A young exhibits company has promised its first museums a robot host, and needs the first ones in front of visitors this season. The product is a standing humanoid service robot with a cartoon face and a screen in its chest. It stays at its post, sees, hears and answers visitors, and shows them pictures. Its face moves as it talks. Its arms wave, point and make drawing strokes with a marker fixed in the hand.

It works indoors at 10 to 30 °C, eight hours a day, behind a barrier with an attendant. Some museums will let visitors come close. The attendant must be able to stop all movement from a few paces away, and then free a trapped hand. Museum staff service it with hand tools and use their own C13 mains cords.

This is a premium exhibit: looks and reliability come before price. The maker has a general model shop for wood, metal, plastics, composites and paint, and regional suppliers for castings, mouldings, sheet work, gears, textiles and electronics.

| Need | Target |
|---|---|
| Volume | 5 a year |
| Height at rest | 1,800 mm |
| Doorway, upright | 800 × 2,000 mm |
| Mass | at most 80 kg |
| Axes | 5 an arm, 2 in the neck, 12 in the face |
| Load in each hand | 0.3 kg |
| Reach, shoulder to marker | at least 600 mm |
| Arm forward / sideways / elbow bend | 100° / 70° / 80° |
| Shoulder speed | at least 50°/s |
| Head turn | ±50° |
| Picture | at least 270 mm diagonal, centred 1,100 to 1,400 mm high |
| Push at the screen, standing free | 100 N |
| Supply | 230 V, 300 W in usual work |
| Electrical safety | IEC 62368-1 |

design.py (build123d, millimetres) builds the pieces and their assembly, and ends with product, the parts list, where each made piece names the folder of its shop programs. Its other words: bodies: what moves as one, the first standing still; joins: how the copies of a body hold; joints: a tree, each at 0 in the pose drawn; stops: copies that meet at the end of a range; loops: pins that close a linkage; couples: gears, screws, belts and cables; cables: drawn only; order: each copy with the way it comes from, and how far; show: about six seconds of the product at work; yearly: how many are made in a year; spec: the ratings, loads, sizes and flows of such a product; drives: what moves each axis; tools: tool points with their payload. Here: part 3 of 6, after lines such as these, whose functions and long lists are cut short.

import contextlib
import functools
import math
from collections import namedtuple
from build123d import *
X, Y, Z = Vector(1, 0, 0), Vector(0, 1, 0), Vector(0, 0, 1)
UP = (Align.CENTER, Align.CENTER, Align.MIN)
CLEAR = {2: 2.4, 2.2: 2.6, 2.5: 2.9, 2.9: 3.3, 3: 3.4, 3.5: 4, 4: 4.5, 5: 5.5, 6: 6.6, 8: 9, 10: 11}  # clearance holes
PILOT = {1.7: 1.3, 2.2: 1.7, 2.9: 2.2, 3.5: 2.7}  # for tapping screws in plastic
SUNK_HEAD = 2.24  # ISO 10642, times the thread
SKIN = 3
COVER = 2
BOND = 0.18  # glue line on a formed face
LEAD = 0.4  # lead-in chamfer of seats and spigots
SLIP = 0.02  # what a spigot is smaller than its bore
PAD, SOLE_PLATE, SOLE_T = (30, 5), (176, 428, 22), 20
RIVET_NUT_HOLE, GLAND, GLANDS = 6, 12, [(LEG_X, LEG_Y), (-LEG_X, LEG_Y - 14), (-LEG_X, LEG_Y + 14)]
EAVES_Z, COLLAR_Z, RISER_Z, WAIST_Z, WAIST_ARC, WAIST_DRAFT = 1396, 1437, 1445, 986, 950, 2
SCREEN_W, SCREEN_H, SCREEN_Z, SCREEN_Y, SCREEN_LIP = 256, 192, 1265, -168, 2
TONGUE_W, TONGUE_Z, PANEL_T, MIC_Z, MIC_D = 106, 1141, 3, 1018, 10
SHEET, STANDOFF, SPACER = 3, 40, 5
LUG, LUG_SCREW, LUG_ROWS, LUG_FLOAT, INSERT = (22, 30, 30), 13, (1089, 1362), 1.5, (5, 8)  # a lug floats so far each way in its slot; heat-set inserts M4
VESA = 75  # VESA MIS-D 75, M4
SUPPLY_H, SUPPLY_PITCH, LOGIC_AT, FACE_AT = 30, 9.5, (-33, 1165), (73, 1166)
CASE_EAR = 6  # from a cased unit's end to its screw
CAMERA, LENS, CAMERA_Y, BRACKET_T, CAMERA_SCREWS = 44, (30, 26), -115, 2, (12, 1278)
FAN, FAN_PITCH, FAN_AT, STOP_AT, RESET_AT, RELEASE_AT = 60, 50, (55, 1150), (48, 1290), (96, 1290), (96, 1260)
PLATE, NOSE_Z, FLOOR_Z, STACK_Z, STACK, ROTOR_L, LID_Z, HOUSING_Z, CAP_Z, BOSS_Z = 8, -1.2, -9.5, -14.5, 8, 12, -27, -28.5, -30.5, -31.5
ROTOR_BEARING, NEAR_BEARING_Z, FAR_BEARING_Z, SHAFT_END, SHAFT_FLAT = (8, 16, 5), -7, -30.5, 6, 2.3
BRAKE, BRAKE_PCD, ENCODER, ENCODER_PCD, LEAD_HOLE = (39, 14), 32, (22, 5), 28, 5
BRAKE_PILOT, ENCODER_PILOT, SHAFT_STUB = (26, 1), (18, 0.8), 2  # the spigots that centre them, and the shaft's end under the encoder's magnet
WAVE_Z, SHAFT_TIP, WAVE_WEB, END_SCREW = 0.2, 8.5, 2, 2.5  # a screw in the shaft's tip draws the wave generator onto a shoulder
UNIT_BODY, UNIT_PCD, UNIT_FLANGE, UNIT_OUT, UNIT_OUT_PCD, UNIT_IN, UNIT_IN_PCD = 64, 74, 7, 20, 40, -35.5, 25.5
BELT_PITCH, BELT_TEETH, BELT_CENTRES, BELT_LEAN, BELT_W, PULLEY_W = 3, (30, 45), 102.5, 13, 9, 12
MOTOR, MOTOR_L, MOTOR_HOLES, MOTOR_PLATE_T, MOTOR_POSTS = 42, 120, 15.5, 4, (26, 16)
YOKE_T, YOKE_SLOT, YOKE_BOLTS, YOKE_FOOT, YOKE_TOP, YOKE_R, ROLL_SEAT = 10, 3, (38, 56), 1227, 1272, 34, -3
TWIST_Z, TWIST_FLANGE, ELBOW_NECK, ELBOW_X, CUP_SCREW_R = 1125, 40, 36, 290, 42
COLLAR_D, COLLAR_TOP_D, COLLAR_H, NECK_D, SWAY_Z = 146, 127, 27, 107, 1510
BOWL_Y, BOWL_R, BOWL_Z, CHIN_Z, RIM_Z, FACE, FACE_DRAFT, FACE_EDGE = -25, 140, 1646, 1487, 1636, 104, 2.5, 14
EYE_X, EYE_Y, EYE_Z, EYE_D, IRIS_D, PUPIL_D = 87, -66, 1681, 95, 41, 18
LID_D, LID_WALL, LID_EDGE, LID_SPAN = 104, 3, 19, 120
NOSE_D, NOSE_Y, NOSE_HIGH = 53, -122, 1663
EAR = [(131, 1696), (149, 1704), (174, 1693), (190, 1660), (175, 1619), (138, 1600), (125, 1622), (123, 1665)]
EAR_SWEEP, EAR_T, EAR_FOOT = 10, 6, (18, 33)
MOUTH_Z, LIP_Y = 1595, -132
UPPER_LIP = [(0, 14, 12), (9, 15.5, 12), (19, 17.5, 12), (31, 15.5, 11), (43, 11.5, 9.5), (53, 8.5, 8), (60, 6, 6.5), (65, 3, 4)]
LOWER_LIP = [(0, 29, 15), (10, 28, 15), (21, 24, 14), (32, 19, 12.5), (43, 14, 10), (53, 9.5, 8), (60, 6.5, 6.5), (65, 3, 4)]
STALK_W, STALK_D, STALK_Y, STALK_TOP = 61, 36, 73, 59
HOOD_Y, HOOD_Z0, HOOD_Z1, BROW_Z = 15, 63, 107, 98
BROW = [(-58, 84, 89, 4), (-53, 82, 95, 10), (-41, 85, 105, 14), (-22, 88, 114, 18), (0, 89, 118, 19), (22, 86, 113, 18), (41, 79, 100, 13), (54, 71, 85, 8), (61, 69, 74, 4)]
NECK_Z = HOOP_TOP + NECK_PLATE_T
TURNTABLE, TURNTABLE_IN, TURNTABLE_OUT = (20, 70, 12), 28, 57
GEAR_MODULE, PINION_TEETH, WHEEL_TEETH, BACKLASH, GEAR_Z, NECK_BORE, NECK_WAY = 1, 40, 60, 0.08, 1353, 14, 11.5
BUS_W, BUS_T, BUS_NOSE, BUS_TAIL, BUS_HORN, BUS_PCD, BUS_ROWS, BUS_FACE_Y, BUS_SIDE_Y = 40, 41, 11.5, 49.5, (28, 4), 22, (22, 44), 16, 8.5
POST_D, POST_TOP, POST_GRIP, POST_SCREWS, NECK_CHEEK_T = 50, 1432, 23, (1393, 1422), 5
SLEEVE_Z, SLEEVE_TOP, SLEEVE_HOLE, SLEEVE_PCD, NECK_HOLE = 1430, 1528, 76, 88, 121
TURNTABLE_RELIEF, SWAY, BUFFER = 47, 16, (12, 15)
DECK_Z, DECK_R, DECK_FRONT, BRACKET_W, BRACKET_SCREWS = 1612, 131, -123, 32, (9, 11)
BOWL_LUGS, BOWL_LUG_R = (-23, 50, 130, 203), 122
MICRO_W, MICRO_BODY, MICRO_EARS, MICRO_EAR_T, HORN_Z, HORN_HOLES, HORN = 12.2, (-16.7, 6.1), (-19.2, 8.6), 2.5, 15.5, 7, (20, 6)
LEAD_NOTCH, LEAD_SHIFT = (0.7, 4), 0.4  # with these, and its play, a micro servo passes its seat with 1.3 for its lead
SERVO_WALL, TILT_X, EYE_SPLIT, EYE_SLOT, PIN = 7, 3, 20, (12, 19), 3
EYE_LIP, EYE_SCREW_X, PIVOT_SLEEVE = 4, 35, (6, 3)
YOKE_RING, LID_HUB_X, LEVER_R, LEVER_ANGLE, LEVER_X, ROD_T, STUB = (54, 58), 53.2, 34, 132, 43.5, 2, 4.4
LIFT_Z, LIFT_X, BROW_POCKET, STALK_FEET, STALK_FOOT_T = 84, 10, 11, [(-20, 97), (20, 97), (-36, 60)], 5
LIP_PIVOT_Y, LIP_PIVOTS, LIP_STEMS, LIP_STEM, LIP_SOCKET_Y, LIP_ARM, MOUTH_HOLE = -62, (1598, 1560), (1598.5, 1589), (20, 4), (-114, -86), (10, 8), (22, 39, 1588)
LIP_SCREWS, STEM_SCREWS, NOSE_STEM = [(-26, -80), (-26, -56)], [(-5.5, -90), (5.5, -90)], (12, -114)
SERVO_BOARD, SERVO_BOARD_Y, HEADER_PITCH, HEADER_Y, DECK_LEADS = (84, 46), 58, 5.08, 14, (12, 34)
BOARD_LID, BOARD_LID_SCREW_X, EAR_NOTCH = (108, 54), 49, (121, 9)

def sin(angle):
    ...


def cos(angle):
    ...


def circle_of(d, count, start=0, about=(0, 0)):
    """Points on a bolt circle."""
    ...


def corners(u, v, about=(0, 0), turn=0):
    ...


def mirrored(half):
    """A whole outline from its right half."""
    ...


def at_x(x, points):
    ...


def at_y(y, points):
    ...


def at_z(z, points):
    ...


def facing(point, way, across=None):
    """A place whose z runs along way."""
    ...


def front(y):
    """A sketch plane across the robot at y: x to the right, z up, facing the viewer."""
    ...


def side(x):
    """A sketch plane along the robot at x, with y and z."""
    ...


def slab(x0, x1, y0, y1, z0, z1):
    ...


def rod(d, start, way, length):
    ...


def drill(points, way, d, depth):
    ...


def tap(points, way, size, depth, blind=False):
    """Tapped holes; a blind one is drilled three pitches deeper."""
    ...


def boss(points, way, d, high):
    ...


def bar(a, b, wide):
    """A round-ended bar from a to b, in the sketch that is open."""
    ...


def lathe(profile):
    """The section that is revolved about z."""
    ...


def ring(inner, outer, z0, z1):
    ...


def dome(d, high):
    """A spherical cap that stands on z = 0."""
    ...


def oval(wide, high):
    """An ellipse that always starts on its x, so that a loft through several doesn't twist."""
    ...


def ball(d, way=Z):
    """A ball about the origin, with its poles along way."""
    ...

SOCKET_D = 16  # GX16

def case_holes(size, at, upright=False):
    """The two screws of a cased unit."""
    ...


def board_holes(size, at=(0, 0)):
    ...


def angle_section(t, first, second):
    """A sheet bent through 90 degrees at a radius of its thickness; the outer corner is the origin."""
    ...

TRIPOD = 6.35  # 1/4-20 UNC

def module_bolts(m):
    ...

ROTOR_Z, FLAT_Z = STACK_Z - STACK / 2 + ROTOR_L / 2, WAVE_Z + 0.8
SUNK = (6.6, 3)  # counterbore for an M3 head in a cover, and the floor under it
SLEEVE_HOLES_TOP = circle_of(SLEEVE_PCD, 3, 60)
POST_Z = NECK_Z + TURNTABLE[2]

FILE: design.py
def neck_liner_profile():
    outer, collar, low, high = NECK_BORE - 0.1, TURNTABLE[0] - 1, NECK_Z + 3, POST_Z - 3.1
    return [(NECK_WAY, high, 1), (collar, high), (collar, low), (outer, low), (outer, GEAR_Z - 1, LEAD), (NECK_WAY, GEAR_Z - 1, LEAD)]


def make_neck_liner():
    """The head's cables twist in it as they enter the wheel; its collar is shut in between wheel and post."""
    with BuildPart() as liner:
        revolve(lathe(neck_liner_profile()), Axis.Z)
    return liner.part


SWAY_SERVO_HOLES = [(s * BUS_SIDE_Y, SWAY_Z - row) for row in BUS_ROWS for s in (-1, 1)]
BUFFER_Z = SWAY_Z + (BUS_W - BUFFER[0]) / 2 / sin(SWAY)


def make_neck_cheek():
    """It runs on above the sway servo as the stop for the head's buffers."""
    with BuildPart() as plate:
        with BuildSketch(side(BUS_W / 2)):
            with Locations((0, POST_Z + 4)):
                RectangleRounded(30, round(BUFFER_Z) + 1 - POST_Z, 3, align=(Align.CENTER, Align.MIN))
        extrude(amount=NECK_CHEEK_T)
        drill([(BUS_W / 2, 0, z) for z in POST_SCREWS], X, CLEAR[4], NECK_CHEEK_T)
        drill(at_x(BUS_W / 2, SWAY_SERVO_HOLES), X, CLEAR[2.5], NECK_CHEEK_T)
    return plate.part


HORN_Y = BUS_T / 2 + BUS_HORN[1]
HEAD_BRACKET = (HORN_Y + SHEET - 3, DECK_Z - SWAY_Z + BRACKET_W / 2)  # its two legs
SWAY_HORN_HOLES = circle_of(BUS_PCD, 4, 0, (0, SWAY_Z))


def make_head_bracket():
    with BuildPart() as bracket:
        extrude(Plane((0, HORN_Y + SHEET, DECK_Z), x_dir=-Y, z_dir=X) * angle_section(SHEET, *HEAD_BRACKET), amount=BRACKET_W / 2, both=True)
        fillet(bracket.edges().filter_by(Axis.Y).group_by(Axis.Z)[0], BRACKET_W / 2 - 1)
        drill(at_y(HORN_Y, SWAY_HORN_HOLES), Y, CLEAR[2.5], SHEET)
        tap([(0, HORN_Y, BUFFER_Z)], Y, 4, SHEET)
        tap([(s * BRACKET_SCREWS[0], BRACKET_SCREWS[1], DECK_Z) for s in (-1, 1)], -Z, 3, SHEET)
    return bracket.part


def make_neck_sleeve():
    inner = NECK_D - 2 * COVER
    with BuildPart() as sleeve:
        revolve(lathe([(SLEEVE_HOLE, SLEEVE_Z), (NECK_D, SLEEVE_Z, 1), (NECK_D, SLEEVE_TOP), (inner, SLEEVE_TOP), (inner, SLEEVE_Z + SHEET), (SLEEVE_HOLE, SLEEVE_Z + SHEET)]), Axis.Z)
        drill(at_z(SLEEVE_Z, SLEEVE_HOLES_TOP), Z, CLEAR[4], SHEET)
    return sleeve.part


def make_collar():
    """It rests on the rims of the torso shells and hides them; it is slid up the sleeve to free them."""
    top, bore, ledge = COLLAR_Z + COLLAR_H, NECK_D + 0.6, RISER_Z + 0.1
    with BuildPart() as collar:
        revolve(lathe([(COLLAR_D, COLLAR_Z), (COLLAR_TOP_D, top), (bore, top), (bore, ledge), (COLLAR_TOP_D + 3, ledge), (COLLAR_D - 6, COLLAR_Z)]), Axis.Z)
        fillet([e for e in collar.edges().filter_by(GeomType.CIRCLE) if round(2 * e.radius) == COLLAR_TOP_D], 4)
    return collar.part


# ---------------------------------------------------------------- Head

@functools.cache
def bowl_form(inset):
    """Half a spheroid with a flat face."""
    with BuildPart() as form:
        with BuildSketch(Plane((0, BOWL_Y, BOWL_Z), x_dir=Y, z_dir=X)):
            Ellipse(BOWL_R - inset, BOWL_Z - CHIN_Z - inset)
            Rectangle(2 * BOWL_R, 2 * BOWL_R + 60, align=(Align.MIN, Align.MAX), mode=Mode.INTERSECT)
        revolve(axis=Axis((0, BOWL_Y, 0), Z))
        face = Plane((0, BOWL_Y - FACE + inset, RIM_Z), z_dir=(0, cos(FACE_DRAFT), sin(FACE_DRAFT)))
        split(bisect_by=face)
        fillet([e for e in form.faces().filter_by(GeomType.PLANE).sort_by(Axis.Y)[0].edges() if e.center().Z < RIM_Z], FACE_EDGE - inset)
    return form.part


def mouth_slot():
    """The lips' stems pass it; its flanks take a knock from the side."""
    with BuildSketch() as slot:
        with Locations((0, MOUTH_HOLE[2])):
            RectangleRounded(*MOUTH_HOLE[:2], 3.5)
    return slot.sketch


def make_head_bowl():
    with BuildPart() as bowl:
        add(bowl_form(0))
        split(bisect_by=Plane.XY.offset(RIM_Z), keep=Keep.BOTTOM)
        add(bowl_form(SKIN), mode=Mode.SUBTRACT)
        drill([(0, 0, CHIN_Z - 1)], Z, NECK_HOLE, 60)
        extrude(front(LIP_Y) * mouth_slot(), amount=-15, mode=Mode.SUBTRACT)
    return bowl.part


def make_bowl_lug():
    with BuildPart() as lug:
        add(slab(BOWL_LUG_R - 6, BOWL_R, BOWL_Y - 9, BOWL_Y + 9, DECK_Z - 15, DECK_Z))
        add(bowl_form(SKIN + BOND), mode=Mode.INTERSECT)
        drill([(BOWL_LUG_R, BOWL_Y, DECK_Z)], -Z, PILOT[3.5], 12)
    return lug.part


def make_ear():
    """It stands out from the bowl's side on a bonded foot, and rests on the rim."""
    with BuildPart() as ear:
        with BuildSketch(front(BOWL_Y)):
            with BuildLine():
                Spline(EAR, periodic=True)
            make_face()
        extrude(amount=EAR_T / 2, both=True)
        fillet([e for e in ear.edges() if e.geom_type != GeomType.LINE], 2)
        add(bowl_form(-COVER - BOND) & slab(BOWL_R / 2, 2 * BOWL_R, BOWL_Y - EAR_FOOT[0] / 2, BOWL_Y + EAR_FOOT[0] / 2, RIM_Z - EAR_FOOT[1], RIM_Z))
        add(bowl_form(-BOND) & slab(0, 2 * BOWL_R, -BOWL_R, BOWL_R, CHIN_Z, RIM_Z + BOND), mode=Mode.SUBTRACT)
    return ear.part


DECK_TOP = DECK_Z + SHEET
BOWL_LUG_HOLES = [circle_of(2 * BOWL_LUG_R, 1, angle, (0, BOWL_Y))[0] for angle in BOWL_LUGS]
FOOT_Z = DECK_TOP - EYE_Z  # the face plate's top, from an eye's middle


def micro_window(shift=0):
    """The window for a micro servo's case, about its axis; shift lets the case give way to its lead."""
    with BuildSketch() as opening:
        with Locations((sum(MICRO_BODY) / 2 + shift / 2, 0)):
            Rectangle(MICRO_BODY[1] - MICRO_BODY[0] + 0.4 + shift, MICRO_W + 0.5)
    return opening.sketch


def servo_seat(place):
    """Window, notch for the lead and screw holes in a wall, for the micro servo that sits at place."""
    deep, wide = LEAD_NOTCH
    extrude(place * micro_window(LEAD_SHIFT), amount=-SERVO_WALL - 0.5, mode=Mode.SUBTRACT)
    add(place * slab(MICRO_BODY[0] - deep, 0, -wide / 2, wide / 2, -SERVO_WALL - 0.5, 0), mode=Mode.SUBTRACT)
    add([place * rod(PILOT[1.7], (x, 0, 0), -Z, SERVO_WALL + 1) for x in MICRO_EARS], mode=Mode.SUBTRACT)


BOARD_LID_HOLES = [(s * BOARD_LID_SCREW_X, SERVO_BOARD_Y) for s in (-1, 1)]
EAR_ANGLES = (EAR_SWEEP, 180 - EAR_SWEEP)


def make_face_plate():
    """Its notches let the bowl come off with the ears on it."""
    with BuildPart() as plate:
        with BuildSketch(Plane.XY.offset(DECK_Z)) as outline:
            with Locations((0, BOWL_Y)):
                Circle(DECK_R)
            split(bisect_by=Plane.XZ.offset(-DECK_FRONT), keep=Keep.BOTTOM)
            fillet(outline.vertices().group_by(Axis.Y)[0], 20)
            for x in (-EYE_X, EYE_X):
                add(Pos(x, EYE_Y) * Rot(0, 0, -90) * micro_window(), mode=Mode.SUBTRACT)
                with Locations((x, EYE_Y)):
                    SlotOverall(HORN[0] + 2, HORN[1] + 1, mode=Mode.SUBTRACT)
                with Locations((x, EYE_Y + STALK_Y), (x, EYE_Y + DECK_LEADS[1])):
                    Circle(DECK_LEADS[0] / 2, mode=Mode.SUBTRACT)
            with Locations((0, SERVO_BOARD_Y)):
                RectangleRounded(SERVO_BOARD[0] + 4, SERVO_BOARD[1] + 4, 3, mode=Mode.SUBTRACT)
            with Locations(*[Pos(0, BOWL_Y) * Rot(0, 0, angle) * Pos(DECK_R, 0) for angle in EAR_ANGLES]):
                RectangleRounded(2 * (DECK_R - EAR_NOTCH[0]), EAR_NOTCH[1], 2, mode=Mode.SUBTRACT)
        extrude(amount=SHEET)
        tap(at_z(DECK_TOP, [(x, EYE_Y - ear) for x in (-EYE_X, EYE_X) for ear in MICRO_EARS]), -Z, 2, SHEET)
        tap(at_z(DECK_TOP, [(s * (EYE_X + u), EYE_Y + v) for s in (-1, 1) for u, v in STALK_FEET] + BOARD_LID_HOLES), -Z, 3, SHEET)
        drill(at_z(DECK_TOP, corners(*BRACKET_SCREWS)), -Z, CLEAR[3], SHEET)
        drill(at_z(DECK_TOP, BOWL_LUG_HOLES + [(0, NOSE_STEM[1])]), -Z, CLEAR[3.5], SHEET)
        drill(at_z(DECK_TOP, LIP_SCREWS), -Z, CLEAR[2.9], SHEET)
        drill(at_z(DECK_TOP, STEM_SCREWS), -Z, 5.5, SHEET)  # the way of the screws that hold the lips
    return plate.part


def make_board_lid():
    """The servo board hangs under it, and lifts out with it."""
    with BuildPart() as lid:
        with BuildSketch(Plane((0, SERVO_BOARD_Y, DECK_TOP))):
            RectangleRounded(*BOARD_LID, 4)
        extrude(amount=SHEET)
        drill(at_z(DECK_TOP, BOARD_LID_HOLES), Z, CLEAR[3], SHEET)
        tap(at_z(DECK_TOP, board_holes(SERVO_BOARD, (0, SERVO_BOARD_Y))), Z, 3, SHEET)
    return lid.part


def make_nose():
    with BuildPart() as nose:
        add(Pos(0, NOSE_Y, NOSE_HIGH) * ball(NOSE_D, X))
        boss([(0, NOSE_STEM[1], DECK_TOP)], Z, NOSE_STEM[0], NOSE_HIGH - DECK_TOP)
        drill([(0, NOSE_STEM[1], DECK_TOP)], Z, PILOT[3.5], 12)
    return nose.part


# The servos of an eye, about its middle. A servo's z is its output, and its case runs toward -x
PAN_SERVO = facing((0, 0, FOOT_Z - SHEET - MICRO_EAR_T), Z, -Y)
TILT_SERVO = facing((TILT_X, 0, 0), X, Z)
LIFT_SERVO = facing((LIFT_X, STALK_Y, LIFT_Z), X, Z)
BROW_SERVO = facing((0, HOOD_Y + BROW_POCKET, BROW_Z), -Y, X)
BROW_HORN_TURN, BROW_SCREW_Z, SPLINE_TAP = 45, HORN_Z + 12, 10  # the seat of a brow's screw, along its servo, and the thread that it enters
GIMBAL_Z = PAN_SERVO.position.Z + HORN_Z
HORN_PLATE = 3


def lid_servo(s):
    """s is the side of the eye on which the lid is driven."""
    return facing((s * (LEVER_X - HORN_PLATE - HORN_Z), STALK_Y, 0), s * X, Z)


def make_eye_gimbal():
    with BuildPart() as gimbal:
        with BuildSketch(Plane.XY.offset(GIMBAL_Z)):
            RectangleRounded(HORN[0], 10, 3)
        extrude(amount=HORN_PLATE)
        add(slab(TILT_X - SERVO_WALL, TILT_X, -5, 5, GIMBAL_Z, 0))
        add(slab(TILT_X - SERVO_WALL, TILT_X, -11, 11, MICRO_EARS[0] - 5, MICRO_EARS[1] + 4))
        servo_seat(TILT_SERVO)
        drill([(s * HORN_HOLES, 0, GIMBAL_Z) for s in (-1, 1)], Z, CLEAR[2], HORN_PLATE)
    return gimbal.part


def eye_shell():
    with BuildPart() as shell:
        add(ball(EYE_D, Y))
        add(ball(EYE_D - 2 * COVER, Y), mode=Mode.SUBTRACT)
    return shell.part


EYE_SCREWS = [(s * EYE_SCREW_X, EYE_SPLIT - EYE_LIP, 0) for s in (-1, 1)]
IRIS_Y = -math.sqrt(EYE_D ** 2 - IRIS_D ** 2) / 2 + 1.5  # floor of the recess for the iris

def make_eyeball():
    """Open behind, with a slot beneath for the gimbal and a recess in front for the iris."""
    with BuildPart() as eye:
        add(eye_shell())
        add(ball(EYE_D - COVER, Y) & slab(-EYE_D, EYE_D, -EYE_D, IRIS_Y + COVER, -EYE_D, EYE_D))
        add(slab(-EYE_D, EYE_D, EYE_SPLIT - 0.1, EYE_D, -EYE_D, EYE_D), mode=Mode.SUBTRACT)
        add(slab(-EYE_SLOT[0] / 2, EYE_SLOT[0] / 2, -EYE_SLOT[1], EYE_D, -EYE_D, 0), mode=Mode.SUBTRACT)
        drill([(0, IRIS_Y, 0)], -Y, IRIS_D + 0.2, 10)
        add([ball(EYE_D - COVER, Y) & slab(x - math.copysign(4, x), 2 * x, y - 10, y, -3.5, 3.5) for x, y, z in EYE_SCREWS])
        drill(EYE_SCREWS, -Y, PILOT[2.2], 8)
    return eye.part


PUPIL_Y = 2.5 - EYE_D / 2


def make_iris():
    with BuildPart() as iris:
        boss([(0, IRIS_Y - 0.1, 0)], -Y, IRIS_D, 10)
        add(ball(EYE_D, Y), mode=Mode.INTERSECT)
        drill([(0, PUPIL_Y, 0)], -Y, PUPIL_D + 0.2, 10)
    return iris.part


def make_pupil():
    with BuildPart() as pupil:
        boss([(0, PUPIL_Y - 0.1, 0)], -Y, PUPIL_D, 10)
        add(ball(EYE_D, Y), mode=Mode.INTERSECT)
    return pupil.part


def make_eye_back():
    """Its web is screwed to the tilt servo's horn; the eyeball sits on its lip, drawn on by two screws."""
    lip = 2 * math.sqrt((EYE_D / 2 - COVER) ** 2 - EYE_SPLIT ** 2) - 0.4
    web = TILT_X + HORN_Z
    with BuildPart() as back:
        add(eye_shell())
        add(ball(EYE_D - COVER, Y) & slab(-EYE_D, EYE_D, EYE_SPLIT, EYE_SPLIT + COVER, -EYE_D, EYE_D))
        add(slab(-EYE_D, EYE_D, -EYE_D, EYE_SPLIT, -EYE_D, EYE_D), mode=Mode.SUBTRACT)
        boss([(0, EYE_SPLIT, 0)], -Y, lip, EYE_LIP)
        drill([(0, EYE_SPLIT + COVER, 0)], -Y, lip - 2 * COVER, 10)
        add(slab(-EYE_SLOT[0] / 2, EYE_SLOT[0] / 2, 0, EYE_SPLIT, -EYE_D, 0), mode=Mode.SUBTRACT)
        add(ball(EYE_D - COVER, Y) & slab(web, web + HORN_PLATE, -HORN[0] / 2, EYE_D, -6, 6))
        drill([(web, s * HORN_HOLES, 0) for s in (-1, 1)], X, CLEAR[2], HORN_PLATE)
        add([ball(EYE_D - COVER, Y) & rod(9, p, Y, EYE_D / 2) for p in EYE_SCREWS])
        drill(EYE_SCREWS, Y, CLEAR[2.2], SUNK[1])
        drill([Vector(p) + Y * SUNK[1] for p in EYE_SCREWS], Y, 4.8, EYE_D / 2)
    return back.part


LEVER = (-LEVER_R * cos(LEVER_ANGLE), LEVER_R * sin(LEVER_ANGLE))  # y and z of the lid's pin; the crank's lies parallel
STUB_H = ROD_T + 0.4


def rod_stub(y):
    """The stub that an end of the lid's rod turns on, on the side of -x."""
    boss([(-LEVER_X, y + LEVER[0], LEVER[1])], -X, STUB, STUB_H)
    drill([(-LEVER_X - STUB_H, y + LEVER[0], LEVER[1])], X, PILOT[2.2], 7)


@functools.cache
def make_left_eyelid():
    with BuildPart() as lid:
        with BuildSketch(side(0)):
            Polygon((0, 0), *[(-LID_D * cos(LID_EDGE + k * LID_SPAN / 2), LID_D * sin(LID_EDGE + k * LID_SPAN / 2)) for k in range(3)], align=None)
        extrude(amount=LID_D, both=True)
        add(ball(LID_D, Y), mode=Mode.INTERSECT)
        boss([(-LID_HUB_X, 0, 0)], X, 8, 2 * LID_HUB_X)
        boss([(-LEVER_X, *LEVER)], X, 7, 15)
        add(ball(LID_D - 2 * LID_WALL, Y), mode=Mode.SUBTRACT)
        drill([(-LID_D, 0, 0)], X, PIN + 0.25, 2 * LID_D)
        rod_stub(0)
    return lid.part


def make_right_eyelid():
    with BuildPart() as lid:
        add(mirror(make_left_eyelid(), Plane.YZ, mode=Mode.PRIVATE))
    return lid.part


@functools.cache
def make_left_lid_crank():
    with BuildPart() as crank:
        with BuildSketch(side(-LEVER_X)):
            bar((STALK_Y - HORN_HOLES, 0), (STALK_Y + HORN_HOLES, 0), HORN[1] + 1)
            bar((STALK_Y, 0), (STALK_Y + LEVER[0], LEVER[1]), 7)
        extrude(amount=HORN_PLATE)
        boss([(-LEVER_X, STALK_Y + LEVER[0], LEVER[1])], X, 7, 6)
        drill([(-LEVER_X, STALK_Y + s * HORN_HOLES, 0) for s in (-1, 1)], X, CLEAR[2], HORN_PLATE)
        rod_stub(STALK_Y)
    return crank.part


def make_right_lid_crank():
    with BuildPart() as crank:
        add(mirror(make_left_lid_crank(), Plane.YZ, mode=Mode.PRIVATE))
    return crank.part


def make_lid_rod():
    with BuildPart() as link:
        with BuildSketch():
            bar((0, 0), (STALK_Y, 0), 4.5)
            with Locations((0, 0), (STALK_Y, 0)):
                Circle(4.2)
                Circle(STUB / 2 + 0.15, mode=Mode.SUBTRACT)
        extrude(amount=ROD_T)
    return link.part


HOOD_PAD = LIFT_X + HORN_Z
HOOD_POST = 0.3 - HOOD_PAD


@functools.cache
def make_left_eye_stalk():
    """A hollow post behind the eye, with a fork for the lid's pins, the lid's servo in its side and the hood's on its top."""
    half, y0, y1 = STALK_W / 2, STALK_Y - STALK_D / 2, STALK_Y + STALK_D / 2
    servo = lid_servo(-1)
    with BuildPart() as stalk:
        with BuildSketch(Plane.XY.offset(-4)):
            Circle(YOKE_RING[1])
            with Locations((0, y0)):
                Rectangle(STALK_W - 8, 20)
            Circle(YOKE_RING[0], mode=Mode.SUBTRACT)
            split(bisect_by=Plane.XZ, keep=Keep.BOTTOM)
        extrude(amount=8)
        for s in (-1, 1):
            boss([(s * (LID_HUB_X + 0.3), 0, 0)], s * X, 7.5, 5)
        with BuildSketch(Plane((0, STALK_Y, FOOT_Z))):
            RectangleRounded(STALK_W, STALK_D, 4)
        extrude(amount=STALK_TOP - FOOT_Z)
        with BuildSketch(Plane.XY.offset(FOOT_Z)):
            for x, y in STALK_FEET:
                bar((x, y), (max(x, 10 - half), STALK_Y), 10)
        extrude(amount=STALK_FOOT_T)
        add(slab(COVER - half, half - COVER, y0 + COVER, y1 - COVER, FOOT_Z, STALK_TOP - COVER), mode=Mode.SUBTRACT)
        add(slab(-half + 1, servo.position.X + SERVO_WALL, STALK_Y - 9.5, STALK_Y + 9.5, MICRO_EARS[0] - 6, MICRO_EARS[1] + 6))
        add(slab(-half, servo.position.X, STALK_Y - 7, STALK_Y + 7, MICRO_EARS[0] - 3.2, MICRO_EARS[1] + 3.2), mode=Mode.SUBTRACT)
        add(slab(LIFT_X - SERVO_WALL, LIFT_X, STALK_Y - 9.5, STALK_Y + 9.5, STALK_TOP, LIFT_Z + MICRO_EARS[1] + 4))
        add(slab(HOOD_POST, HOOD_POST + SERVO_WALL, STALK_Y - 5, STALK_Y + 5, STALK_TOP, LIFT_Z + 5))
        servo_seat(servo)
        servo_seat(LIFT_SERVO)
        drill([(HOOD_POST, STALK_Y, LIFT_Z)], X, PILOT[2.9], SERVO_WALL)
        drill([(-LID_D, 0, 0)], X, PIN + 0.1, 2 * LID_D)
        drill([(-13, STALK_Y, STALK_TOP)], -Z, 10, COVER)
        drill(at_z(FOOT_Z, STALK_FEET), Z, CLEAR[3], STALK_FOOT_T)
    return stalk.part


def make_right_eye_stalk():
    with BuildPart() as stalk:
        add(mirror(make_left_eye_stalk(), Plane.YZ, mode=Mode.PRIVATE))
    return stalk.part


@functools.cache
def make_left_brow_hood():
    """It nods on the stalk's top, on a servo's horn and a sleeve, and carries the brow's servo in its front."""
    half, rear, y = STALK_W / 2, STALK_Y + STALK_D / 2, HOOD_Y + BROW_POCKET
    with BuildPart() as hood:
        add(slab(-half, half, HOOD_Y, rear, HOOD_Z0, HOOD_Z1))
        fillet([e for e in hood.edges() if e.center().Z > HOOD_Z0 + 1], 4)
        add(slab(COVER - half, half - COVER, HOOD_Y + COVER, rear - COVER, HOOD_Z0 + COVER, HOOD_Z1 - COVER), mode=Mode.SUBTRACT)
        add(slab(COVER - half, half - COVER, rear - STALK_D - 2, rear - COVER, HOOD_Z0, LIFT_Z), mode=Mode.SUBTRACT)
        add(slab(MICRO_EARS[0] - 5.5, MICRO_EARS[1] + 5.5, HOOD_Y + 1, y + SERVO_WALL, BROW_Z - 9, HOOD_Z1 - 1))
        add(slab(MICRO_EARS[0] - 3.2, MICRO_EARS[1] + 3.2, HOOD_Y, y, BROW_Z - 6.8, BROW_Z + 6.8), mode=Mode.SUBTRACT)
        for s in (-1, 1):
            add(slab(s * HOOD_PAD, s * (half - 1), STALK_Y - 11, STALK_Y + 11, LIFT_Z - 5, LIFT_Z + 5))
        servo_seat(BROW_SERVO)
        drill([(half, STALK_Y + s * HORN_HOLES, LIFT_Z) for s in (-1, 1)], -X, CLEAR[2], 5)
        drill([(half, STALK_Y + s * HORN_HOLES, LIFT_Z) for s in (-1, 1)], -X, 4.4, half - HOOD_PAD - HORN_PLATE)
        drill([(-half, STALK_Y, LIFT_Z)], X, PIVOT_SLEEVE[0] + 0.25, 5)
    return hood.part


def make_right_brow_hood():
    with BuildPart() as hood:
        add(mirror(make_left_brow_hood(), Plane.YZ, mode=Mode.PRIVATE))
    return hood.part


def sausage(rows):
    """A loft along x through ellipses: x, the middle's y and z, depth, height."""
    with BuildPart() as part:
        loft([Plane((x, y, z), x_dir=Y, z_dir=X) * oval(deep, high) for x, y, z, deep, high in rows])
    return part.part


@functools.cache
def make_left_eyebrow():
    """A pocket in its back keys it to the servo's horn. The horn's centre screw passes through it, and draws both onto the spline; its black head is sunk."""
    with BuildPart() as brow:
        add(sausage([(x, HOOD_Y - 1 - BROW[4][3] / 2, (low + high) / 2, deep, high - low) for x, low, high, deep in BROW]))
        with BuildSketch(Plane(BROW_SERVO * Pos(0, 0, HORN_Z))):
            SlotOverall(HORN[0] + 0.3, HORN[1] + 0.3, rotation=90 + BROW_HORN_TURN)
        extrude(amount=-8, mode=Mode.SUBTRACT)
        add([BROW_SERVO * rod(d, (0, 0, z), Z, 20) for d, z in ((CLEAR[2], HORN_Z), (4.2, BROW_SCREW_Z))], mode=Mode.SUBTRACT)
    return brow.part


def make_right_eyebrow():
    with BuildPart() as brow:
        add(mirror(make_left_eyebrow(), Plane.YZ, mode=Mode.PRIVATE))
    return brow.part


LIP_SERVOS = [facing((-HORN_PLATE / 2 - HORN_Z, LIP_PIVOT_Y, z), X, Y) for z in LIP_PIVOTS]
SOCKET_PLAY, STEM_SCREW_WAY = 0.3, 7
SOCKET_TOPS = [z + LIP_STEM[1] / 2 + COVER for z in LIP_STEMS]


def make_lip_bracket():
    x, y0, y1 = LIP_SERVOS[0].position.X, LIP_PIVOT_Y + MICRO_EARS[0] - 5, LIP_PIVOT_Y + MICRO_EARS[1] + 4
    with BuildPart() as bracket:
        add(slab(x - SERVO_WALL, x, y0, y1, LIP_PIVOTS[1] - 10, DECK_Z))
        add(slab(x - 14, x, y0, y1, DECK_Z - 7, DECK_Z))
        for place in LIP_SERVOS:
            servo_seat(place)
        drill(at_z(DECK_Z, LIP_SCREWS), -Z, PILOT[2.9], 7)
    return bracket.part


def lip_lever(k):
    """A screw draws the lip's stem against the roof of the socket. The lower lip's screw is reached through the upper lever."""
    pivot, top, (mouth, end), (arm_w, arm_h) = LIP_PIVOTS[k], SOCKET_TOPS[k], LIP_SOCKET_Y, LIP_ARM
    half, floor = (LIP_STEM[0] + SOCKET_PLAY) / 2, top - COVER - LIP_STEM[1] - SOCKET_PLAY
    horn = [(LIP_PIVOT_Y, pivot + s * HORN_HOLES) for s in (-1, 1)]
    with BuildPart() as lever:
        with BuildSketch(side(-HORN_PLATE / 2)):
            bar(*horn, HORN[1] + 1)
            bar((LIP_PIVOT_Y, pivot), (end + 1, LIP_STEMS[k]), arm_h)
        extrude(amount=arm_w)
        add(slab(-half - COVER, half + COVER, mouth, end + COVER, floor - COVER, top))
        add(slab(-half, half, mouth, end, floor, top - COVER), mode=Mode.SUBTRACT)
        drill(at_x(-HORN_PLATE / 2, horn), X, CLEAR[2], HORN_PLATE)
        drill(at_x(HORN_PLATE / 2, horn), X, 4.4, arm_w)
        drill([(*STEM_SCREWS[k], top)], -Z, CLEAR[2.2], top - floor + COVER)
        drill(at_z(top, STEM_SCREWS[k + 1:]), -Z, STEM_SCREW_WAY, top - floor + COVER)
    return lever.part


def make_upper_lip_lever():
    return lip_lever(0)


def make_lower_lip_lever():
    return lip_lever(1)


def lip(rows, k):
    """k is 0 for the upper lip, 1 for the lower. Its broad stem passes through the face into its lever."""
    s, whole = 1 - 2 * k, [(-x, high, deep) for x, high, deep in reversed(rows[1:])] + rows
    with BuildPart() as part:
        add(sausage([(x, LIP_Y - deep / 2, MOUTH_Z + s * (0.3 + high / 2), deep, high) for x, high, deep in whole]))
        add(slab(-LIP_STEM[0] / 2, LIP_STEM[0] / 2, LIP_Y - rows[0][2] / 2, LIP_SOCKET_Y[1], LIP_STEMS[k] - LIP_STEM[1] / 2, LIP_STEMS[k] + LIP_STEM[1] / 2))
        drill([(*STEM_SCREWS[k], SOCKET_TOPS[k])], -Z, PILOT[2.2], COVER + LIP_STEM[1])
        for x, y in STEM_SCREWS[k + 1:]:
            add(slab(x - STEM_SCREW_WAY / 2, LIP_STEM[0], y - STEM_SCREW_WAY / 2, 0, LIP_PIVOTS[1], DECK_Z), mode=Mode.SUBTRACT)
    return part.part


def make_upper_lip():
    return lip(UPPER_LIP, 0)


def make_lower_lip():
    return lip(LOWER_LIP, 1)


# ---------------------------------------------------------------- Bought parts: their outsides only

CAP_HEAD = {2: (3.8, 1.5), 2.5: (4.5, 2), 3: (5.5, 2.5), 4: (7, 3), 5: (8.5, 4), 6: (10, 5), 8: (13, 6), TRIPOD: (9.5, 4.8)}  # ISO 4762: head, key
BUTTON_HEAD = {3: (5.7, 1.65, 2), 4: (7.6, 2.2, 2.5)}  # ISO 7380: head, height, key


def hexagon(flats, z):
    with BuildSketch(Plane.XY.offset(z)) as section:
        RegularPolygon(flats / 2, 6, major_radius=False)
    return section.sketch


def make_cap_screw(d, long):
    head, key = CAP_HEAD[d]
    with BuildPart() as screw:
        revolve(lathe([(0, -long), (d, -long, d / 10), (d, 0), (head, 0), (head, d, d / 12), (0, d)]), Axis.Z)
        extrude(hexagon(key, d), amount=-0.55 * d, mode=Mode.SUBTRACT)
    return screw.part


def make_button_screw(d, long):
    head, high, key = BUTTON_HEAD[d]
    with BuildPart() as screw:
        revolve(lathe([(0, -long), (d, -long, d / 10), (d, 0), (head, 0), (head, 0.15 * high), (0.85 * head, 0.55 * high), (0.5 * head, high), (0, high)]), Axis.Z)
        extrude(hexagon(key, high), amount=-0.6 * high, mode=Mode.SUBTRACT)
    return screw.part


def make_sunk_screw(d, long):
    """ISO 10642; the top of its head is at z = 0."""
    with BuildPart() as screw:
        revolve(lathe([(0, -long), (d, -long, d / 10), (d, -0.62 * d), (SUNK_HEAD * d, 0), (0, 0)]), Axis.Z)
        extrude(hexagon(BUTTON_HEAD[d][2], 0), amount=-0.4 * d, mode=Mode.SUBTRACT)
    return screw.part


def make_tapping_screw(d, long):
    head, high = 1.9 * d, 0.83 * d
    with BuildPart() as screw:
        revolve(lathe([(0, -long), (0.2 * d, -long), (d, 0.8 * d - long), (d, 0), (head, 0), (head, 0.55 * high), (0.65 * head, high), (0, high)]), Axis.Z)
        add([slab(-u, u, -v, v, 0.4 * high, high) for u, v in ((0.5 * d, 0.12 * d), (0.12 * d, 0.5 * d))], mode=Mode.SUBTRACT)
    return screw.part


def make_set_screw(d, long):
    with BuildPart() as screw:
        revolve(lathe([(0, -long), (d, -long, d / 10), (d, 0), (0, 0)]), Axis.Z)
        extrude(hexagon(d / 2, 0), amount=-d / 2, mode=Mode.SUBTRACT)
    return screw.part


def make_nut(d, flats, high):
    with BuildPart() as nut:
        extrude(hexagon(flats, 0), amount=high)
        drill([(0, 0, 0)], Z, d, high)
    return nut.part


def make_lock_nut():
    with BuildPart() as nut:
        add(make_nut(4, 7, 3.2))
        revolve(lathe([(4, 3.2), (6.6, 3.2), (6.6, 4.5), (5.6, 5), (4, 5)]), Axis.Z)
    return nut.part


def make_ring(bore, d, high):
    """A washer, a spacer, a buffer or, without a bore, a window."""
    with BuildPart() as part:
        revolve(ring(bore, d, 0, high), Axis.Z)
    return part.part


def make_pin(d, long):
    with BuildPart() as pin:
        revolve(lathe([(0, 0), (d, 0, 0.3), (d, long, 0.3), (0, long)]), Axis.Z)
    return pin.part


LARGE_WASHER = (4.3, 12, 1)  # ISO 7093 M4


def make_insert():
    with BuildPart() as insert:
        revolve(ring(4, INSERT[0], -INSERT[1], 0), Axis.Z)
    return insert.part


STUD, STANDOFF_TAP = 8, 9


def make_standoff(d, long):
    with BuildPart() as standoff:
        extrude(hexagon(7, 0), amount=long)
        boss([(0, 0, 0)], -Z, d, STUD)
        drill([(0, 0, long)], -Z, d, STANDOFF_TAP)
    return standoff.part


def make_rubber_foot():
    with BuildPart() as foot:
        revolve(lathe([(0, 0), (PAD[0], 0), (0.84 * PAD[0], -PAD[1]), (0, -PAD[1])]), Axis.Z)
    return foot.part


def make_race(size, outer):
    """One ring of a ball bearing."""
    bore, d, wide = size
    split_d = bore + 0.325 * (d - bore)
    with BuildPart() as race:
        revolve(lathe([(split_d + 0.06, 0.3), (d - 2.6, 0.3), (d - 2.6, 0), (d, 0), (d, wide), (d - 2.6, wide), (d - 2.6, wide - 0.3), (split_d + 0.06, wide - 0.3)]) if outer else ring(bore, split_d, 0, wide), Axis.Z)
    return race.part


WAVE_L = 14


def d_bore(d, flat, z, long):
    """A bore along z with a flat on +x."""
    add(rod(d, (0, 0, z), Z, long) - slab(flat, d, -d, d, z, z + long), mode=Mode.SUBTRACT)


def make_flat_reducer_housing(m):
    with BuildPart() as housing:
        revolve(lathe([(m.nose - 8, -1), (m.nose - SLIP, -1), (m.nose - SLIP, 0), (m.d, 0), (m.d, m.long - 2), (m.output + 0.1, m.long - 2), (m.output + 0.1, WAVE_L), (m.nose - 8, WAVE_L)]), Axis.Z)
        tap(at_z(0, module_bolts(m)), Z, 3, 7)
    return housing.part


def make_flat_reducer_output(m):
    with BuildPart() as output:
        revolve(lathe([(0, WAVE_L + 0.1), (m.output, WAVE_L + 0.1), (m.output, m.long), (m.pilot, m.long), (m.pilot, m.long + 2, LEAD), (0, m.long + 2)]), Axis.Z)
        tap(at_z(m.long, circle_of(m.out_pcd, 6)), -Z, m.out_thread, 9)
    return output.part


def make_wave_generator(m):
    """Its hub is bored for the shaft's flat, and has a web for the end screw."""
    floor = SHAFT_TIP + 0.2
    with BuildPart() as wave:
        boss([(0, 0, WAVE_Z)], Z, m.nose - 8.1, WAVE_L - 0.3)
        drill([(0, 0, 0)], Z, SHAFT_END, FLAT_Z + 0.2)
        d_bore(SHAFT_END, SHAFT_FLAT + 0.02, 0, floor)
        drill([(0, 0, floor)], Z, CLEAR[END_SCREW], WAVE_L)
        drill([(0, 0, SHAFT_TIP + WAVE_WEB)], Z, 5, WAVE_L)
    return wave.part


def make_stator(m):
    low, wound = STACK_Z - STACK, m.stator - 3.2
    with BuildPart() as stator:
        revolve(lathe([(m.gap, STACK_Z + m.winding), (wound, STACK_Z + m.winding, 1), (wound, STACK_Z), (m.stator, STACK_Z), (m.stator, low), (wound, low), (wound, low - m.winding, 1), (m.gap, low - m.winding)]), Axis.Z)
    return stator.part


def make_rotor(m):
    with BuildPart() as rotor:
        revolve(ring(m.rotor, m.gap - 1.2, ROTOR_Z - ROTOR_L, ROTOR_Z), Axis.Z)
    return rotor.part


def make_brake_body():
    """It hangs below z = 0, like the encoder, which a spigot on its back centres."""
    (d, high), (pilot, long) = BRAKE, ENCODER_PILOT
    with BuildPart() as body:
        revolve(lathe([(BRAKE_PILOT[0], 0), (d, 0), (d, -high, 0.5), (pilot - SLIP, -high), (pilot - SLIP, -high - long, 0.3), (10, -high - long), (10, -5), (BRAKE_PILOT[0], -5)]), Axis.Z)
        drill(at_z(0, circle_of(BRAKE_PCD, 2)), -Z, CLEAR[2.5], high)
        tap(at_z(-high, circle_of(ENCODER_PCD, 2, 90)), Z, 2, 5)
    return body.part


def make_brake_disc():
    with BuildPart() as disc:
        boss([(0, 0, -BRAKE_PILOT[1] - 0.2)], -Z, 25, 3.7)
        d_bore(SHAFT_END, SHAFT_FLAT + 0.02, -5, 5)
    return disc.part


ENCODER_EAR = 1.5


def make_encoder_case():
    d, high = ENCODER
    with BuildPart() as case:
        with BuildSketch():
            bar(*circle_of(ENCODER_PCD, 2, 90), 5)
        extrude(amount=-ENCODER_EAR)
        boss([(0, 0, 0)], -Z, d, high)
        drill([(0, 0, 0)], -Z, ENCODER_PILOT[0], SHAFT_STUB + 1.6)
        drill(at_z(0, circle_of(ENCODER_PCD, 2, 90)), -Z, CLEAR[2], ENCODER_EAR)
    return case.part


def make_encoder_magnet():
    """Its cup bottoms on the shaft's end, which sets its gap to the sensor."""
    with BuildPart() as magnet:
        revolve(lathe([(SHAFT_END + SLIP, 0.3), (7.5, 0.3), (7.5, -SHAFT_STUB - 1.2), (0, -SHAFT_STUB - 1.2), (0, -SHAFT_STUB), (SHAFT_END + SLIP, -SHAFT_STUB)]), Axis.Z)
    return magnet.part


MOTOR_SHAFT_L = 26


def make_servo_motor():
    """The brake and the encoder are in its rear third."""
    with BuildPart() as motor:
        with BuildSketch() as section:
            Rectangle(MOTOR, MOTOR)
            chamfer(section.vertices(), 4)
        extrude(amount=-0.7 * MOTOR_L)
        boss([(0, 0, 0)], -Z, MOTOR - 2, MOTOR_L)
        boss([(0, 0, 0)], Z, 22, 2)
        add(slab(-8, 8, -MOTOR / 2 - 8, 0, -75, -55))
        drill([(0, 0, 2)], -Z, 8.05, 22)
        tap(at_z(0, corners(MOTOR_HOLES, MOTOR_HOLES)), -Z, 3, 6)
    return motor.part


def make_servo_motor_shaft():
    with BuildPart() as shaft:
        revolve(lathe([(0, -15), (8, -15), (8, MOTOR_SHAFT_L, 0.5), (0, MOTOR_SHAFT_L)]), Axis.Z)
        add(slab(3, 5, -5, 5, 6, MOTOR_SHAFT_L), mode=Mode.SUBTRACT)
    return shaft.part


def pulley_d(teeth):
    return teeth * BELT_PITCH / math.pi - 0.76


def toothed(teeth):
    """The section of an HTD 3M pulley."""
    with BuildSketch() as section:
        Circle(pulley_d(teeth) / 2)
        with PolarLocations(pulley_d(teeth) / 2 - 0.35, teeth, 180 / teeth):
            Circle(0.9, mode=Mode.SUBTRACT)
    return section.sketch


PULLEY_HUB, PULLEY_SCREW_Z = (18, 7), 3.5


def make_motor_pulley():
    """From z = 0, its hub lies above and its teeth below."""
    with BuildPart() as pulley:
        extrude(toothed(BELT_TEETH[0]), amount=-PULLEY_W)
        boss([(0, 0, -1), (0, 0, -PULLEY_W)], Z, pulley_d(BELT_TEETH[0]) + 4, 1)
        boss([(0, 0, 0)], Z, *PULLEY_HUB)
        drill([(0, 0, -PULLEY_W)], Z, 8.01, 30)
        tap([(0, 0, PULLEY_SCREW_Z)], X, 3, 10)
    return pulley.part


def make_reducer_pulley():
    with BuildPart() as pulley:
        extrude(toothed(BELT_TEETH[1]), amount=-PULLEY_W)
        drill([(0, 0, 0)], -Z, 19, PULLEY_W)
        drill(at_z(0, circle_of(UNIT_IN_PCD, 3)), -Z, CLEAR[3], PULLEY_W)
    return pulley.part


def make_timing_belt():
    """From the reducer's pulley along x to the motor's; its teeth are left out."""
    with BuildPart() as belt:
        with BuildSketch(Plane.XY.offset(-PULLEY_W / 2)):
            for grow, mode in ((1.3, Mode.ADD), (0.02, Mode.SUBTRACT)):
                small, large = [pulley_d(teeth) / 2 + grow for teeth in BELT_TEETH]
                lean = math.degrees(math.asin((large - small) / BELT_CENTRES))
                a, b = (large * sin(lean), large * cos(lean)), (BELT_CENTRES + small * sin(lean), small * cos(lean))
                with BuildLine():
                    Line(a, b)
                    ThreePointArc(b, (BELT_CENTRES + small, 0), (b[0], -b[1]))
                    Line((b[0], -b[1]), (a[0], -a[1]))
                    ThreePointArc((a[0], -a[1]), (-large, 0), a)
                make_face(mode=mode)
        extrude(amount=BELT_W / 2, both=True)
    return belt.part


PLUG = (25, 19, 11)


def make_joint_plug():
    with BuildPart() as plug:
        Box(*PLUG, align=UP)
        add(slab(-0.3, 0.3, -PLUG[1], PLUG[1], PLUG[2] - 1, PLUG[2]), mode=Mode.SUBTRACT)
        add(slab(-5, -1, -1.5, 1.5, PLUG[2], PLUG[2] + 1.5))
    return plug.part


BUS_FACE_HOLES = [(x, s * BUS_FACE_Y) for x in BUS_ROWS for s in (-1, 1)]
BUS_SIDE_HOLES = [(x, s * BUS_SIDE_Y - BUS_T / 2) for x in BUS_ROWS for s in (-1, 1)]


def make_bus_servo_case():
    with BuildPart() as case:
        with BuildSketch() as outline:
            with Locations(((BUS_TAIL - BUS_NOSE) / 2, 0)):
                Rectangle(BUS_TAIL + BUS_NOSE, BUS_W)
            chamfer(outline.vertices().group_by(Axis.X)[0], 6)
        extrude(amount=-BUS_T)
        drill([(0, 0, 0)], -Z, 8.05, BUS_T)
        tap(at_z(0, BUS_FACE_HOLES), -Z, 2.5, 5)
        for s in (-1, 1):
            tap(at_y(s * BUS_W / 2, BUS_SIDE_HOLES), -s * Y, 2.5, 4)
    return case.part


def make_bus_servo_horns():
    """The driven horn and the idle one opposite."""
    d, high = BUS_HORN
    with BuildPart() as horns:
        revolve(lathe([(0, high), (d, high), (d, 0.3), (8, 0.3), (8, -BUS_T - 0.3), (d, -BUS_T - 0.3), (d, -BUS_T - high), (0, -BUS_T - high)]), Axis.Z)
        tap(at_z(high, circle_of(BUS_PCD, 4)), -Z, 2.5, high - 0.3)
        tap(at_z(-BUS_T - high, circle_of(BUS_PCD, 4)), Z, 2.5, high - 0.3)
    return horns.part


def make_micro_servo_case():
    with BuildPart() as case:
        add(slab(*MICRO_BODY, -MICRO_W / 2, MICRO_W / 2, -15.9, 6.8))
        add(slab(MICRO_EARS[0] - 2.25, MICRO_EARS[1] + 2.25, -MICRO_W / 2, MICRO_W / 2, 0, MICRO_EAR_T))
        boss([(0, 0, 0)], Z, 11.6, 10.8)
        boss([(-6.5, 0, 0)], Z, 5.6, 10.8)
        drill([(0, 0, 10.8)], -Z, 4.85, 7)
        drill([(x, 0, 0) for x in MICRO_EARS], Z, 2.3, MICRO_EAR_T)
    return case.part


def make_micro_servo_horn():
    """In one with the output shaft, and with the centre screw that holds it there."""
    with BuildPart() as horn:
        with BuildSketch(Plane.XY.offset(HORN_Z)):
            SlotOverall(*HORN, rotation=90)
        extrude(amount=-3.5)
        boss([(0, 0, 4)], Z, 4.8, HORN_Z - 5)
        tap([(0, s * HORN_HOLES, HORN_Z) for s in (-1, 1)], -Z, 2, 3.5)
    return horn.part


def make_brow_servo_horn():
    """The same, with its centre screw taken out for a longer one."""
    with BuildPart() as horn:
        add(make_micro_servo_horn())
        tap([(0, 0, HORN_Z)], -Z, 2, SPLINE_TAP)
    return horn.part


TERMINALS = 22  # length of a supply's terminal end


def make_supply(s):
    with BuildPart() as supply:
        Box(s.long, s.wide, SUPPLY_H, align=UP)
        add(slab(s.long / 2 - TERMINALS, s.long / 2, -s.wide / 2 + 2, s.wide / 2 - 2, 10, SUPPLY_H), mode=Mode.SUBTRACT)
        add(slab(s.long / 2 - TERMINALS + 4, s.long / 2 - 3, -s.wide / 2 + 8, s.wide / 2 - 8, 10, 20))
        with BuildSketch(Plane((-TERMINALS / 2, 0, SUPPLY_H))):
            with GridLocations(9, 1, int((s.long - TERMINALS) / 9) - 2, 1):
                Rectangle(4, s.wide - 24)
        extrude(amount=-1, mode=Mode.SUBTRACT)
        tap(at_z(0, corners(*s.holes)), Z, s.thread, s.depth + 1)
    return supply.part


def make_terminal_cover(s):
    """It clips over a supply's terminal end; the leads enter at its sides."""
    start, end, half, high = s.long / 2 - TERMINALS, s.long / 2 + 18, s.wide / 2 - 2, 24
    with BuildPart() as cover:
        add(slab(start, end, -half, half, 0, high))
        add(slab(start, end - 1.5, 1.5 - half, half - 1.5, 0, high - 1.5), mode=Mode.SUBTRACT)
        add(slab(start, s.long / 2, -half, half, 0, 10), mode=Mode.SUBTRACT)
        add(slab(s.long / 2 + 4.5, s.long / 2 + 12.5, -half, half, 0, 19), mode=Mode.SUBTRACT)
    return cover.part


EAR_THICK = 2


def make_cased_unit(size, fins):
    """A case on a flange with a screw at each end; its sockets are sunk along its ends."""
    long, wide, high = size
    with BuildPart() as unit:
        Box(long + 4 * CASE_EAR - 4, wide, EAR_THICK, align=UP)
        Box(long, wide, high, align=UP)
        with BuildSketch(Plane.XY.offset(high)):
            with GridLocations(1, (wide - 4) / fins, 1, fins):
                Rectangle(long - 24, (wide - 4) / fins / 2)
        extrude(amount=-high / 8, mode=Mode.SUBTRACT)
        add([slab(s * (long / 2 - 9), s * (long / 2 - 2), 5 - wide / 2, wide / 2 - 5, high - 4, high) for s in (-1, 1)], mode=Mode.SUBTRACT)
        drill(at_z(0, case_holes(size, (0, 0))), Z, CLEAR[3], EAR_THICK)
    return unit.part


MONITOR = (SCREEN_W + 28, SCREEN_H + 26, 37)


def make_monitor():
    """Its back lies on z = 0."""
    with BuildPart() as monitor:
        add(slab(-90, 90, -70, 70, 0, 20))
        with Locations((0, 0, 20)):
            Box(*MONITOR[:2], MONITOR[2] - 20, align=UP)
        tap(at_z(0, corners(VESA / 2, VESA / 2)), Z, 4, 10)
    return monitor.part


def make_camera():
    """It stands on z = 0 and looks along -y."""
    with BuildPart() as camera:
        with BuildSketch(front(22)):
            with Locations((0, CAMERA / 2)):
                RectangleRounded(CAMERA, CAMERA, 3)
        extrude(amount=44)
        boss([(0, -CAMERA / 2, CAMERA / 2)], -Y, *LENS)
        tap([(0, 0, 0)], Z, TRIPOD, 9)
    return camera.part


def make_microphone():
    with BuildPart() as microphone:
        boss([(0, 0, 0)], -Z, MIC_D, 14)
        add(dome(MIC_D, 2.5))
    return microphone.part


FAN_T, FAN_HUB = 15, 29


def make_fan_frame():
    with BuildPart() as frame:
        with BuildSketch():
            RectangleRounded(FAN, FAN, 4)
            Circle(FAN / 2 - 1.5, mode=Mode.SUBTRACT)
        extrude(amount=FAN_T)
        with BuildSketch():
            Circle(FAN_HUB / 2)
            Rectangle(FAN - 2, 3)
            Rectangle(3, FAN - 2)
        extrude(amount=2.4)
        boss([(0, 0, 0)], Z, 8, 10)
        drill(at_z(0, corners(FAN_PITCH / 2, FAN_PITCH / 2)), Z, 3.8, FAN_T)
    return frame.part


def make_fan_rotor():
    with BuildPart() as rotor:
        boss([(0, 0, 3)], Z, FAN_HUB, FAN_T - 4)
        add([Rot(0, 0, k * 360 / 7) * Pos(0, 0, 8.5) * Rot(35, 0, 0) * slab(10, 26.5, -7, 7, -0.5, 0.5) for k in range(7)])
        drill([(0, 0, 3)], Z, 8.05, 7.2)
    return rotor.part


CORD_END = 58


def make_cord_connector():
    """IEC 60320 C13; its nose lies below z = 0."""
    with BuildPart() as connector:
        with BuildSketch():
            Polygon(*mirrored([(12.3, -8.3), (12.3, 3.3), (7.3, 8.3)]), align=None)
            with Locations((-7, -2), (7, -2), (0, 2)):
                Rectangle(2, 4, mode=Mode.SUBTRACT)
        extrude(amount=-16)
        for z, wide, high in ((0.2, 28, 19), (32, 24, 17), (CORD_END, 10, 10)):
            with BuildSketch(Plane.XY.offset(z)):
                RectangleRounded(wide, high, 4)
        loft(ruled=True)
        add(slab(-4, 4, -7, -1, -1, 1))
    return connector.part


def make_mains_plug():
    """GB 1002, three flat pins; it lies on z = 0 with its cord toward -x."""
    with BuildPart() as plug:
        for x, wide, high in ((-45, 10, 10), (-22, 22, 20), (-10, 34, 32), (0, 34, 32)):
            with BuildSketch(side(x)):
                with Locations((0, high / 2)):
                    RectangleRounded(wide, high, 4)
        loft(ruled=True)
        add([Pos(0, y, z) * Rot(turn, 0, 0) * slab(0, 18, -0.75, 0.75, -3.2, 3.2) for y, z, turn in ((0, 24, 0), (-7, 12, 30), (7, 12, -30))])
    return plug.part


SOCKET_FRONT = 11.5


def make_signal_socket():
    """GX16; the panel's back lies on its flange, at z = 0."""
    with BuildPart() as socket:
        revolve(lathe([(0, 1), (13.2, 1), (13.2, SOCKET_FRONT), (SOCKET_D, SOCKET_FRONT, LEAD), (SOCKET_D, 0), (19, 0), (19, -2.5), (SOCKET_D, -2.5), (SOCKET_D, -7.5), (10, -7.5), (10, -12), (0, -12)]), Axis.Z)
    return socket.part


SIGNAL_PLUG_L, PLUG_RING_Z = 40, 5.5


def make_signal_plug():
    """GX16, drawn as it sits on the socket."""
    with BuildPart() as plug:
        revolve(lathe([(0, 1), (12.9, 1), (12.9, SOCKET_FRONT + 0.2), (SOCKET_D, SOCKET_FRONT + 0.2), (SOCKET_D, PLUG_RING_Z), (19, PLUG_RING_Z), (19, 15), (17, 15), (17, 29), (11, 32), (11, SIGNAL_PLUG_L), (0, SIGNAL_PLUG_L)]), Axis.Z)
    return plug.part


STOP_BOX, STOP_BOX_GLAND = (68, 68, 53), (16, 18)


def make_stop_box():
    """The attendant's stop button. Its lid lies at z = 0, and its gland points along -x."""
    long, wide, high = STOP_BOX
    with BuildPart() as box:
        with BuildSketch():
            RectangleRounded(long, wide, 6)
        extrude(amount=-high)
        fillet(box.edges().group_by(Axis.Z)[-1], 3)
        boss([(-long / 2, 0, STOP_BOX_GLAND[0] - high)], -X, *STOP_BOX_GLAND)
        add(make_emergency_stop_body())
    return box.part


INLET_BOOT_L = 45


def make_inlet_boot():
    """It is pushed over the inlet's body from behind; its mouth is at z = 0."""
    wide, high = IEC_INLET_SWITCH_CUT_W - 0.4, IEC_INLET_SWITCH_CUT_H - 0.4
    with BuildPart() as boot:
        for wall, mode in ((1, Mode.ADD), (0, Mode.SUBTRACT)):
            with BuildSketch():
                RectangleRounded(wide + 2 * wall, high + 2 * wall, IEC_INLET_SWITCH_CUT_R + 0.3 + wall)
            extrude(amount=1 - wall - INLET_BOOT_L, mode=mode)
        drill([(0, 0, 0)], -Z, 18, INLET_BOOT_L)
    return boot.part


def make_cable_gland():
    with BuildPart() as gland:
        revolve(lathe([(7, 21), (12, 21), (14.5, 16), (12.4, 16), (12.4, 0), (GLAND, 0), (GLAND, -7), (7, -7)]), Axis.Z)
        for z, high in ((0, 5), (7, 9)):
            extrude(hexagon(15, z), amount=high)
        drill([(0, 0, 0)], Z, 7, 21)
    return gland.part


def make_grommet(hole, panel, bore, flange):
    """The panel lies from z = 0 down."""
    with BuildPart() as grommet:
        revolve(lathe([(bore, 2), (flange, 2), (flange, 0), (hole, 0), (hole, -panel), (flange, -panel), (flange, -panel - 2), (bore, -panel - 2)]), Axis.Z)
        for d, r in ((flange, 0.8), (bore, 0.4)):
            fillet([e for e in grommet.edges().filter_by(GeomType.CIRCLE) if abs(2 * e.radius - d) < 0.01], r)
    return grommet.part


def make_rubber_bush(hole, bore):
    """Its flange lies on z = 0; it is 0.2 larger than its hole."""
    with BuildPart() as bush:
        revolve(lathe([(bore, 0.8), (hole + 2, 0.8), (hole + 2, 0), (hole + 0.2, 0), (hole + 0.2, -5.8), (bore, -5.8)]), Axis.Z)
    return bush.part


def make_cable_clip():
    """The cables run along its y."""
    with BuildPart() as clip:
        Box(18, 12, 1, align=UP)
        Box(15, 6, 9, align=UP)
        add(slab(-6, 6, -3, 3, 1, 7.5), mode=Mode.SUBTRACT)
    return clip.part


def make_cable_tie():
    """Drawn tight round the elbow plate's neck and a cable on each of its edges."""
    long = ELBOW_NECK + 12
    with BuildPart() as tie:
        with BuildSketch():
            SlotOverall(long + 2, PLATE + 2, rotation=90)
            with Locations((-PLATE / 2 - 2.5, 0)):
                Rectangle(4, 5)
            SlotOverall(long, PLATE, rotation=90, mode=Mode.SUBTRACT)
        extrude(amount=1.25, both=True)
    return tie.part


def make_yoke_tie():
    """About its hole in the yoke, drawn tight round three cables that lie side by side on the yoke's front."""
    wide, high = YOKE_T + HYBRID[0], 3.2 * HYBRID[0]
    with BuildPart() as tie:
        with BuildSketch(Plane.YZ):
            with Locations((-HYBRID[0] / 2, 1.5 + high / 2)):
                RectangleRounded(wide + 2, high + 2, 1)
                with Locations((wide / 2 + 2.5, high / 2 - 1.5)):
                    Rectangle(4, 5)
                Rectangle(wide, high, mode=Mode.SUBTRACT)
        extrude(amount=1.25, both=True)
    return tie.part


def make_toothed_washer():
    with BuildPart() as washer:
        revolve(ring(4.3, 8, 0, 0.5), Axis.Z)
        add([Rot(0, 0, 45 * k) * slab(3, 4, -0.4, 0.4, 0, 0.5) for k in range(8)], mode=Mode.SUBTRACT)
    return washer.part

def make_ring_terminal():
    with BuildPart() as terminal:
        revolve(ring(4.3, 8, 0, 0.8), Axis.Z)
        add(slab(-2, 2, 3, 9, 0, 0.8))
        boss([(0, 8, 2.2)], Y, 4.4, 9)
    return terminal.part


# ---------------------------------------------------------------- Bought units, to their data sheets

STRAIN_WAVE_HOLLOW_OD = 84  # flange diameter
STRAIN_WAVE_HOLLOW_FT = 7  # flange thickness
STRAIN_WAVE_HOLLOW_PCD = 74  # flange bolt circle
STRAIN_WAVE_HOLLOW_N = 12  # flange screws
STRAIN_WAVE_HOLLOW_HOLE = 3.5  # flange screw holes
STRAIN_WAVE_HOLLOW_BODY = 64  # body diameter below and above the flange, h7 below
STRAIN_WAVE_HOLLOW_DEPTH = 28.5  # body below the seat
STRAIN_WAVE_HOLLOW_OUTZ = 20  # output face above the seat
STRAIN_WAVE_HOLLOW_L = 56.5  # length of the hollow shaft, which is the length over all
STRAIN_WAVE_HOLLOW_BORE = 19  # free bore for cables
STRAIN_WAVE_HOLLOW_SHAFT = 24  # shaft diameter at the output
STRAIN_WAVE_HOLLOW_OUTD = 54  # output face diameter
STRAIN_WAVE_HOLLOW_OPCD = 40  # output bolt circle
STRAIN_WAVE_HOLLOW_ON = 12  # output threads
STRAIN_WAVE_HOLLOW_OM = 3  # output thread
STRAIN_WAVE_HOLLOW_IND = 32  # input end diameter, h7
STRAIN_WAVE_HOLLOW_IPCD = 25.5  # input bolt circle
STRAIN_WAVE_HOLLOW_IM = 3  # input threads, six, for a pulley or rotor
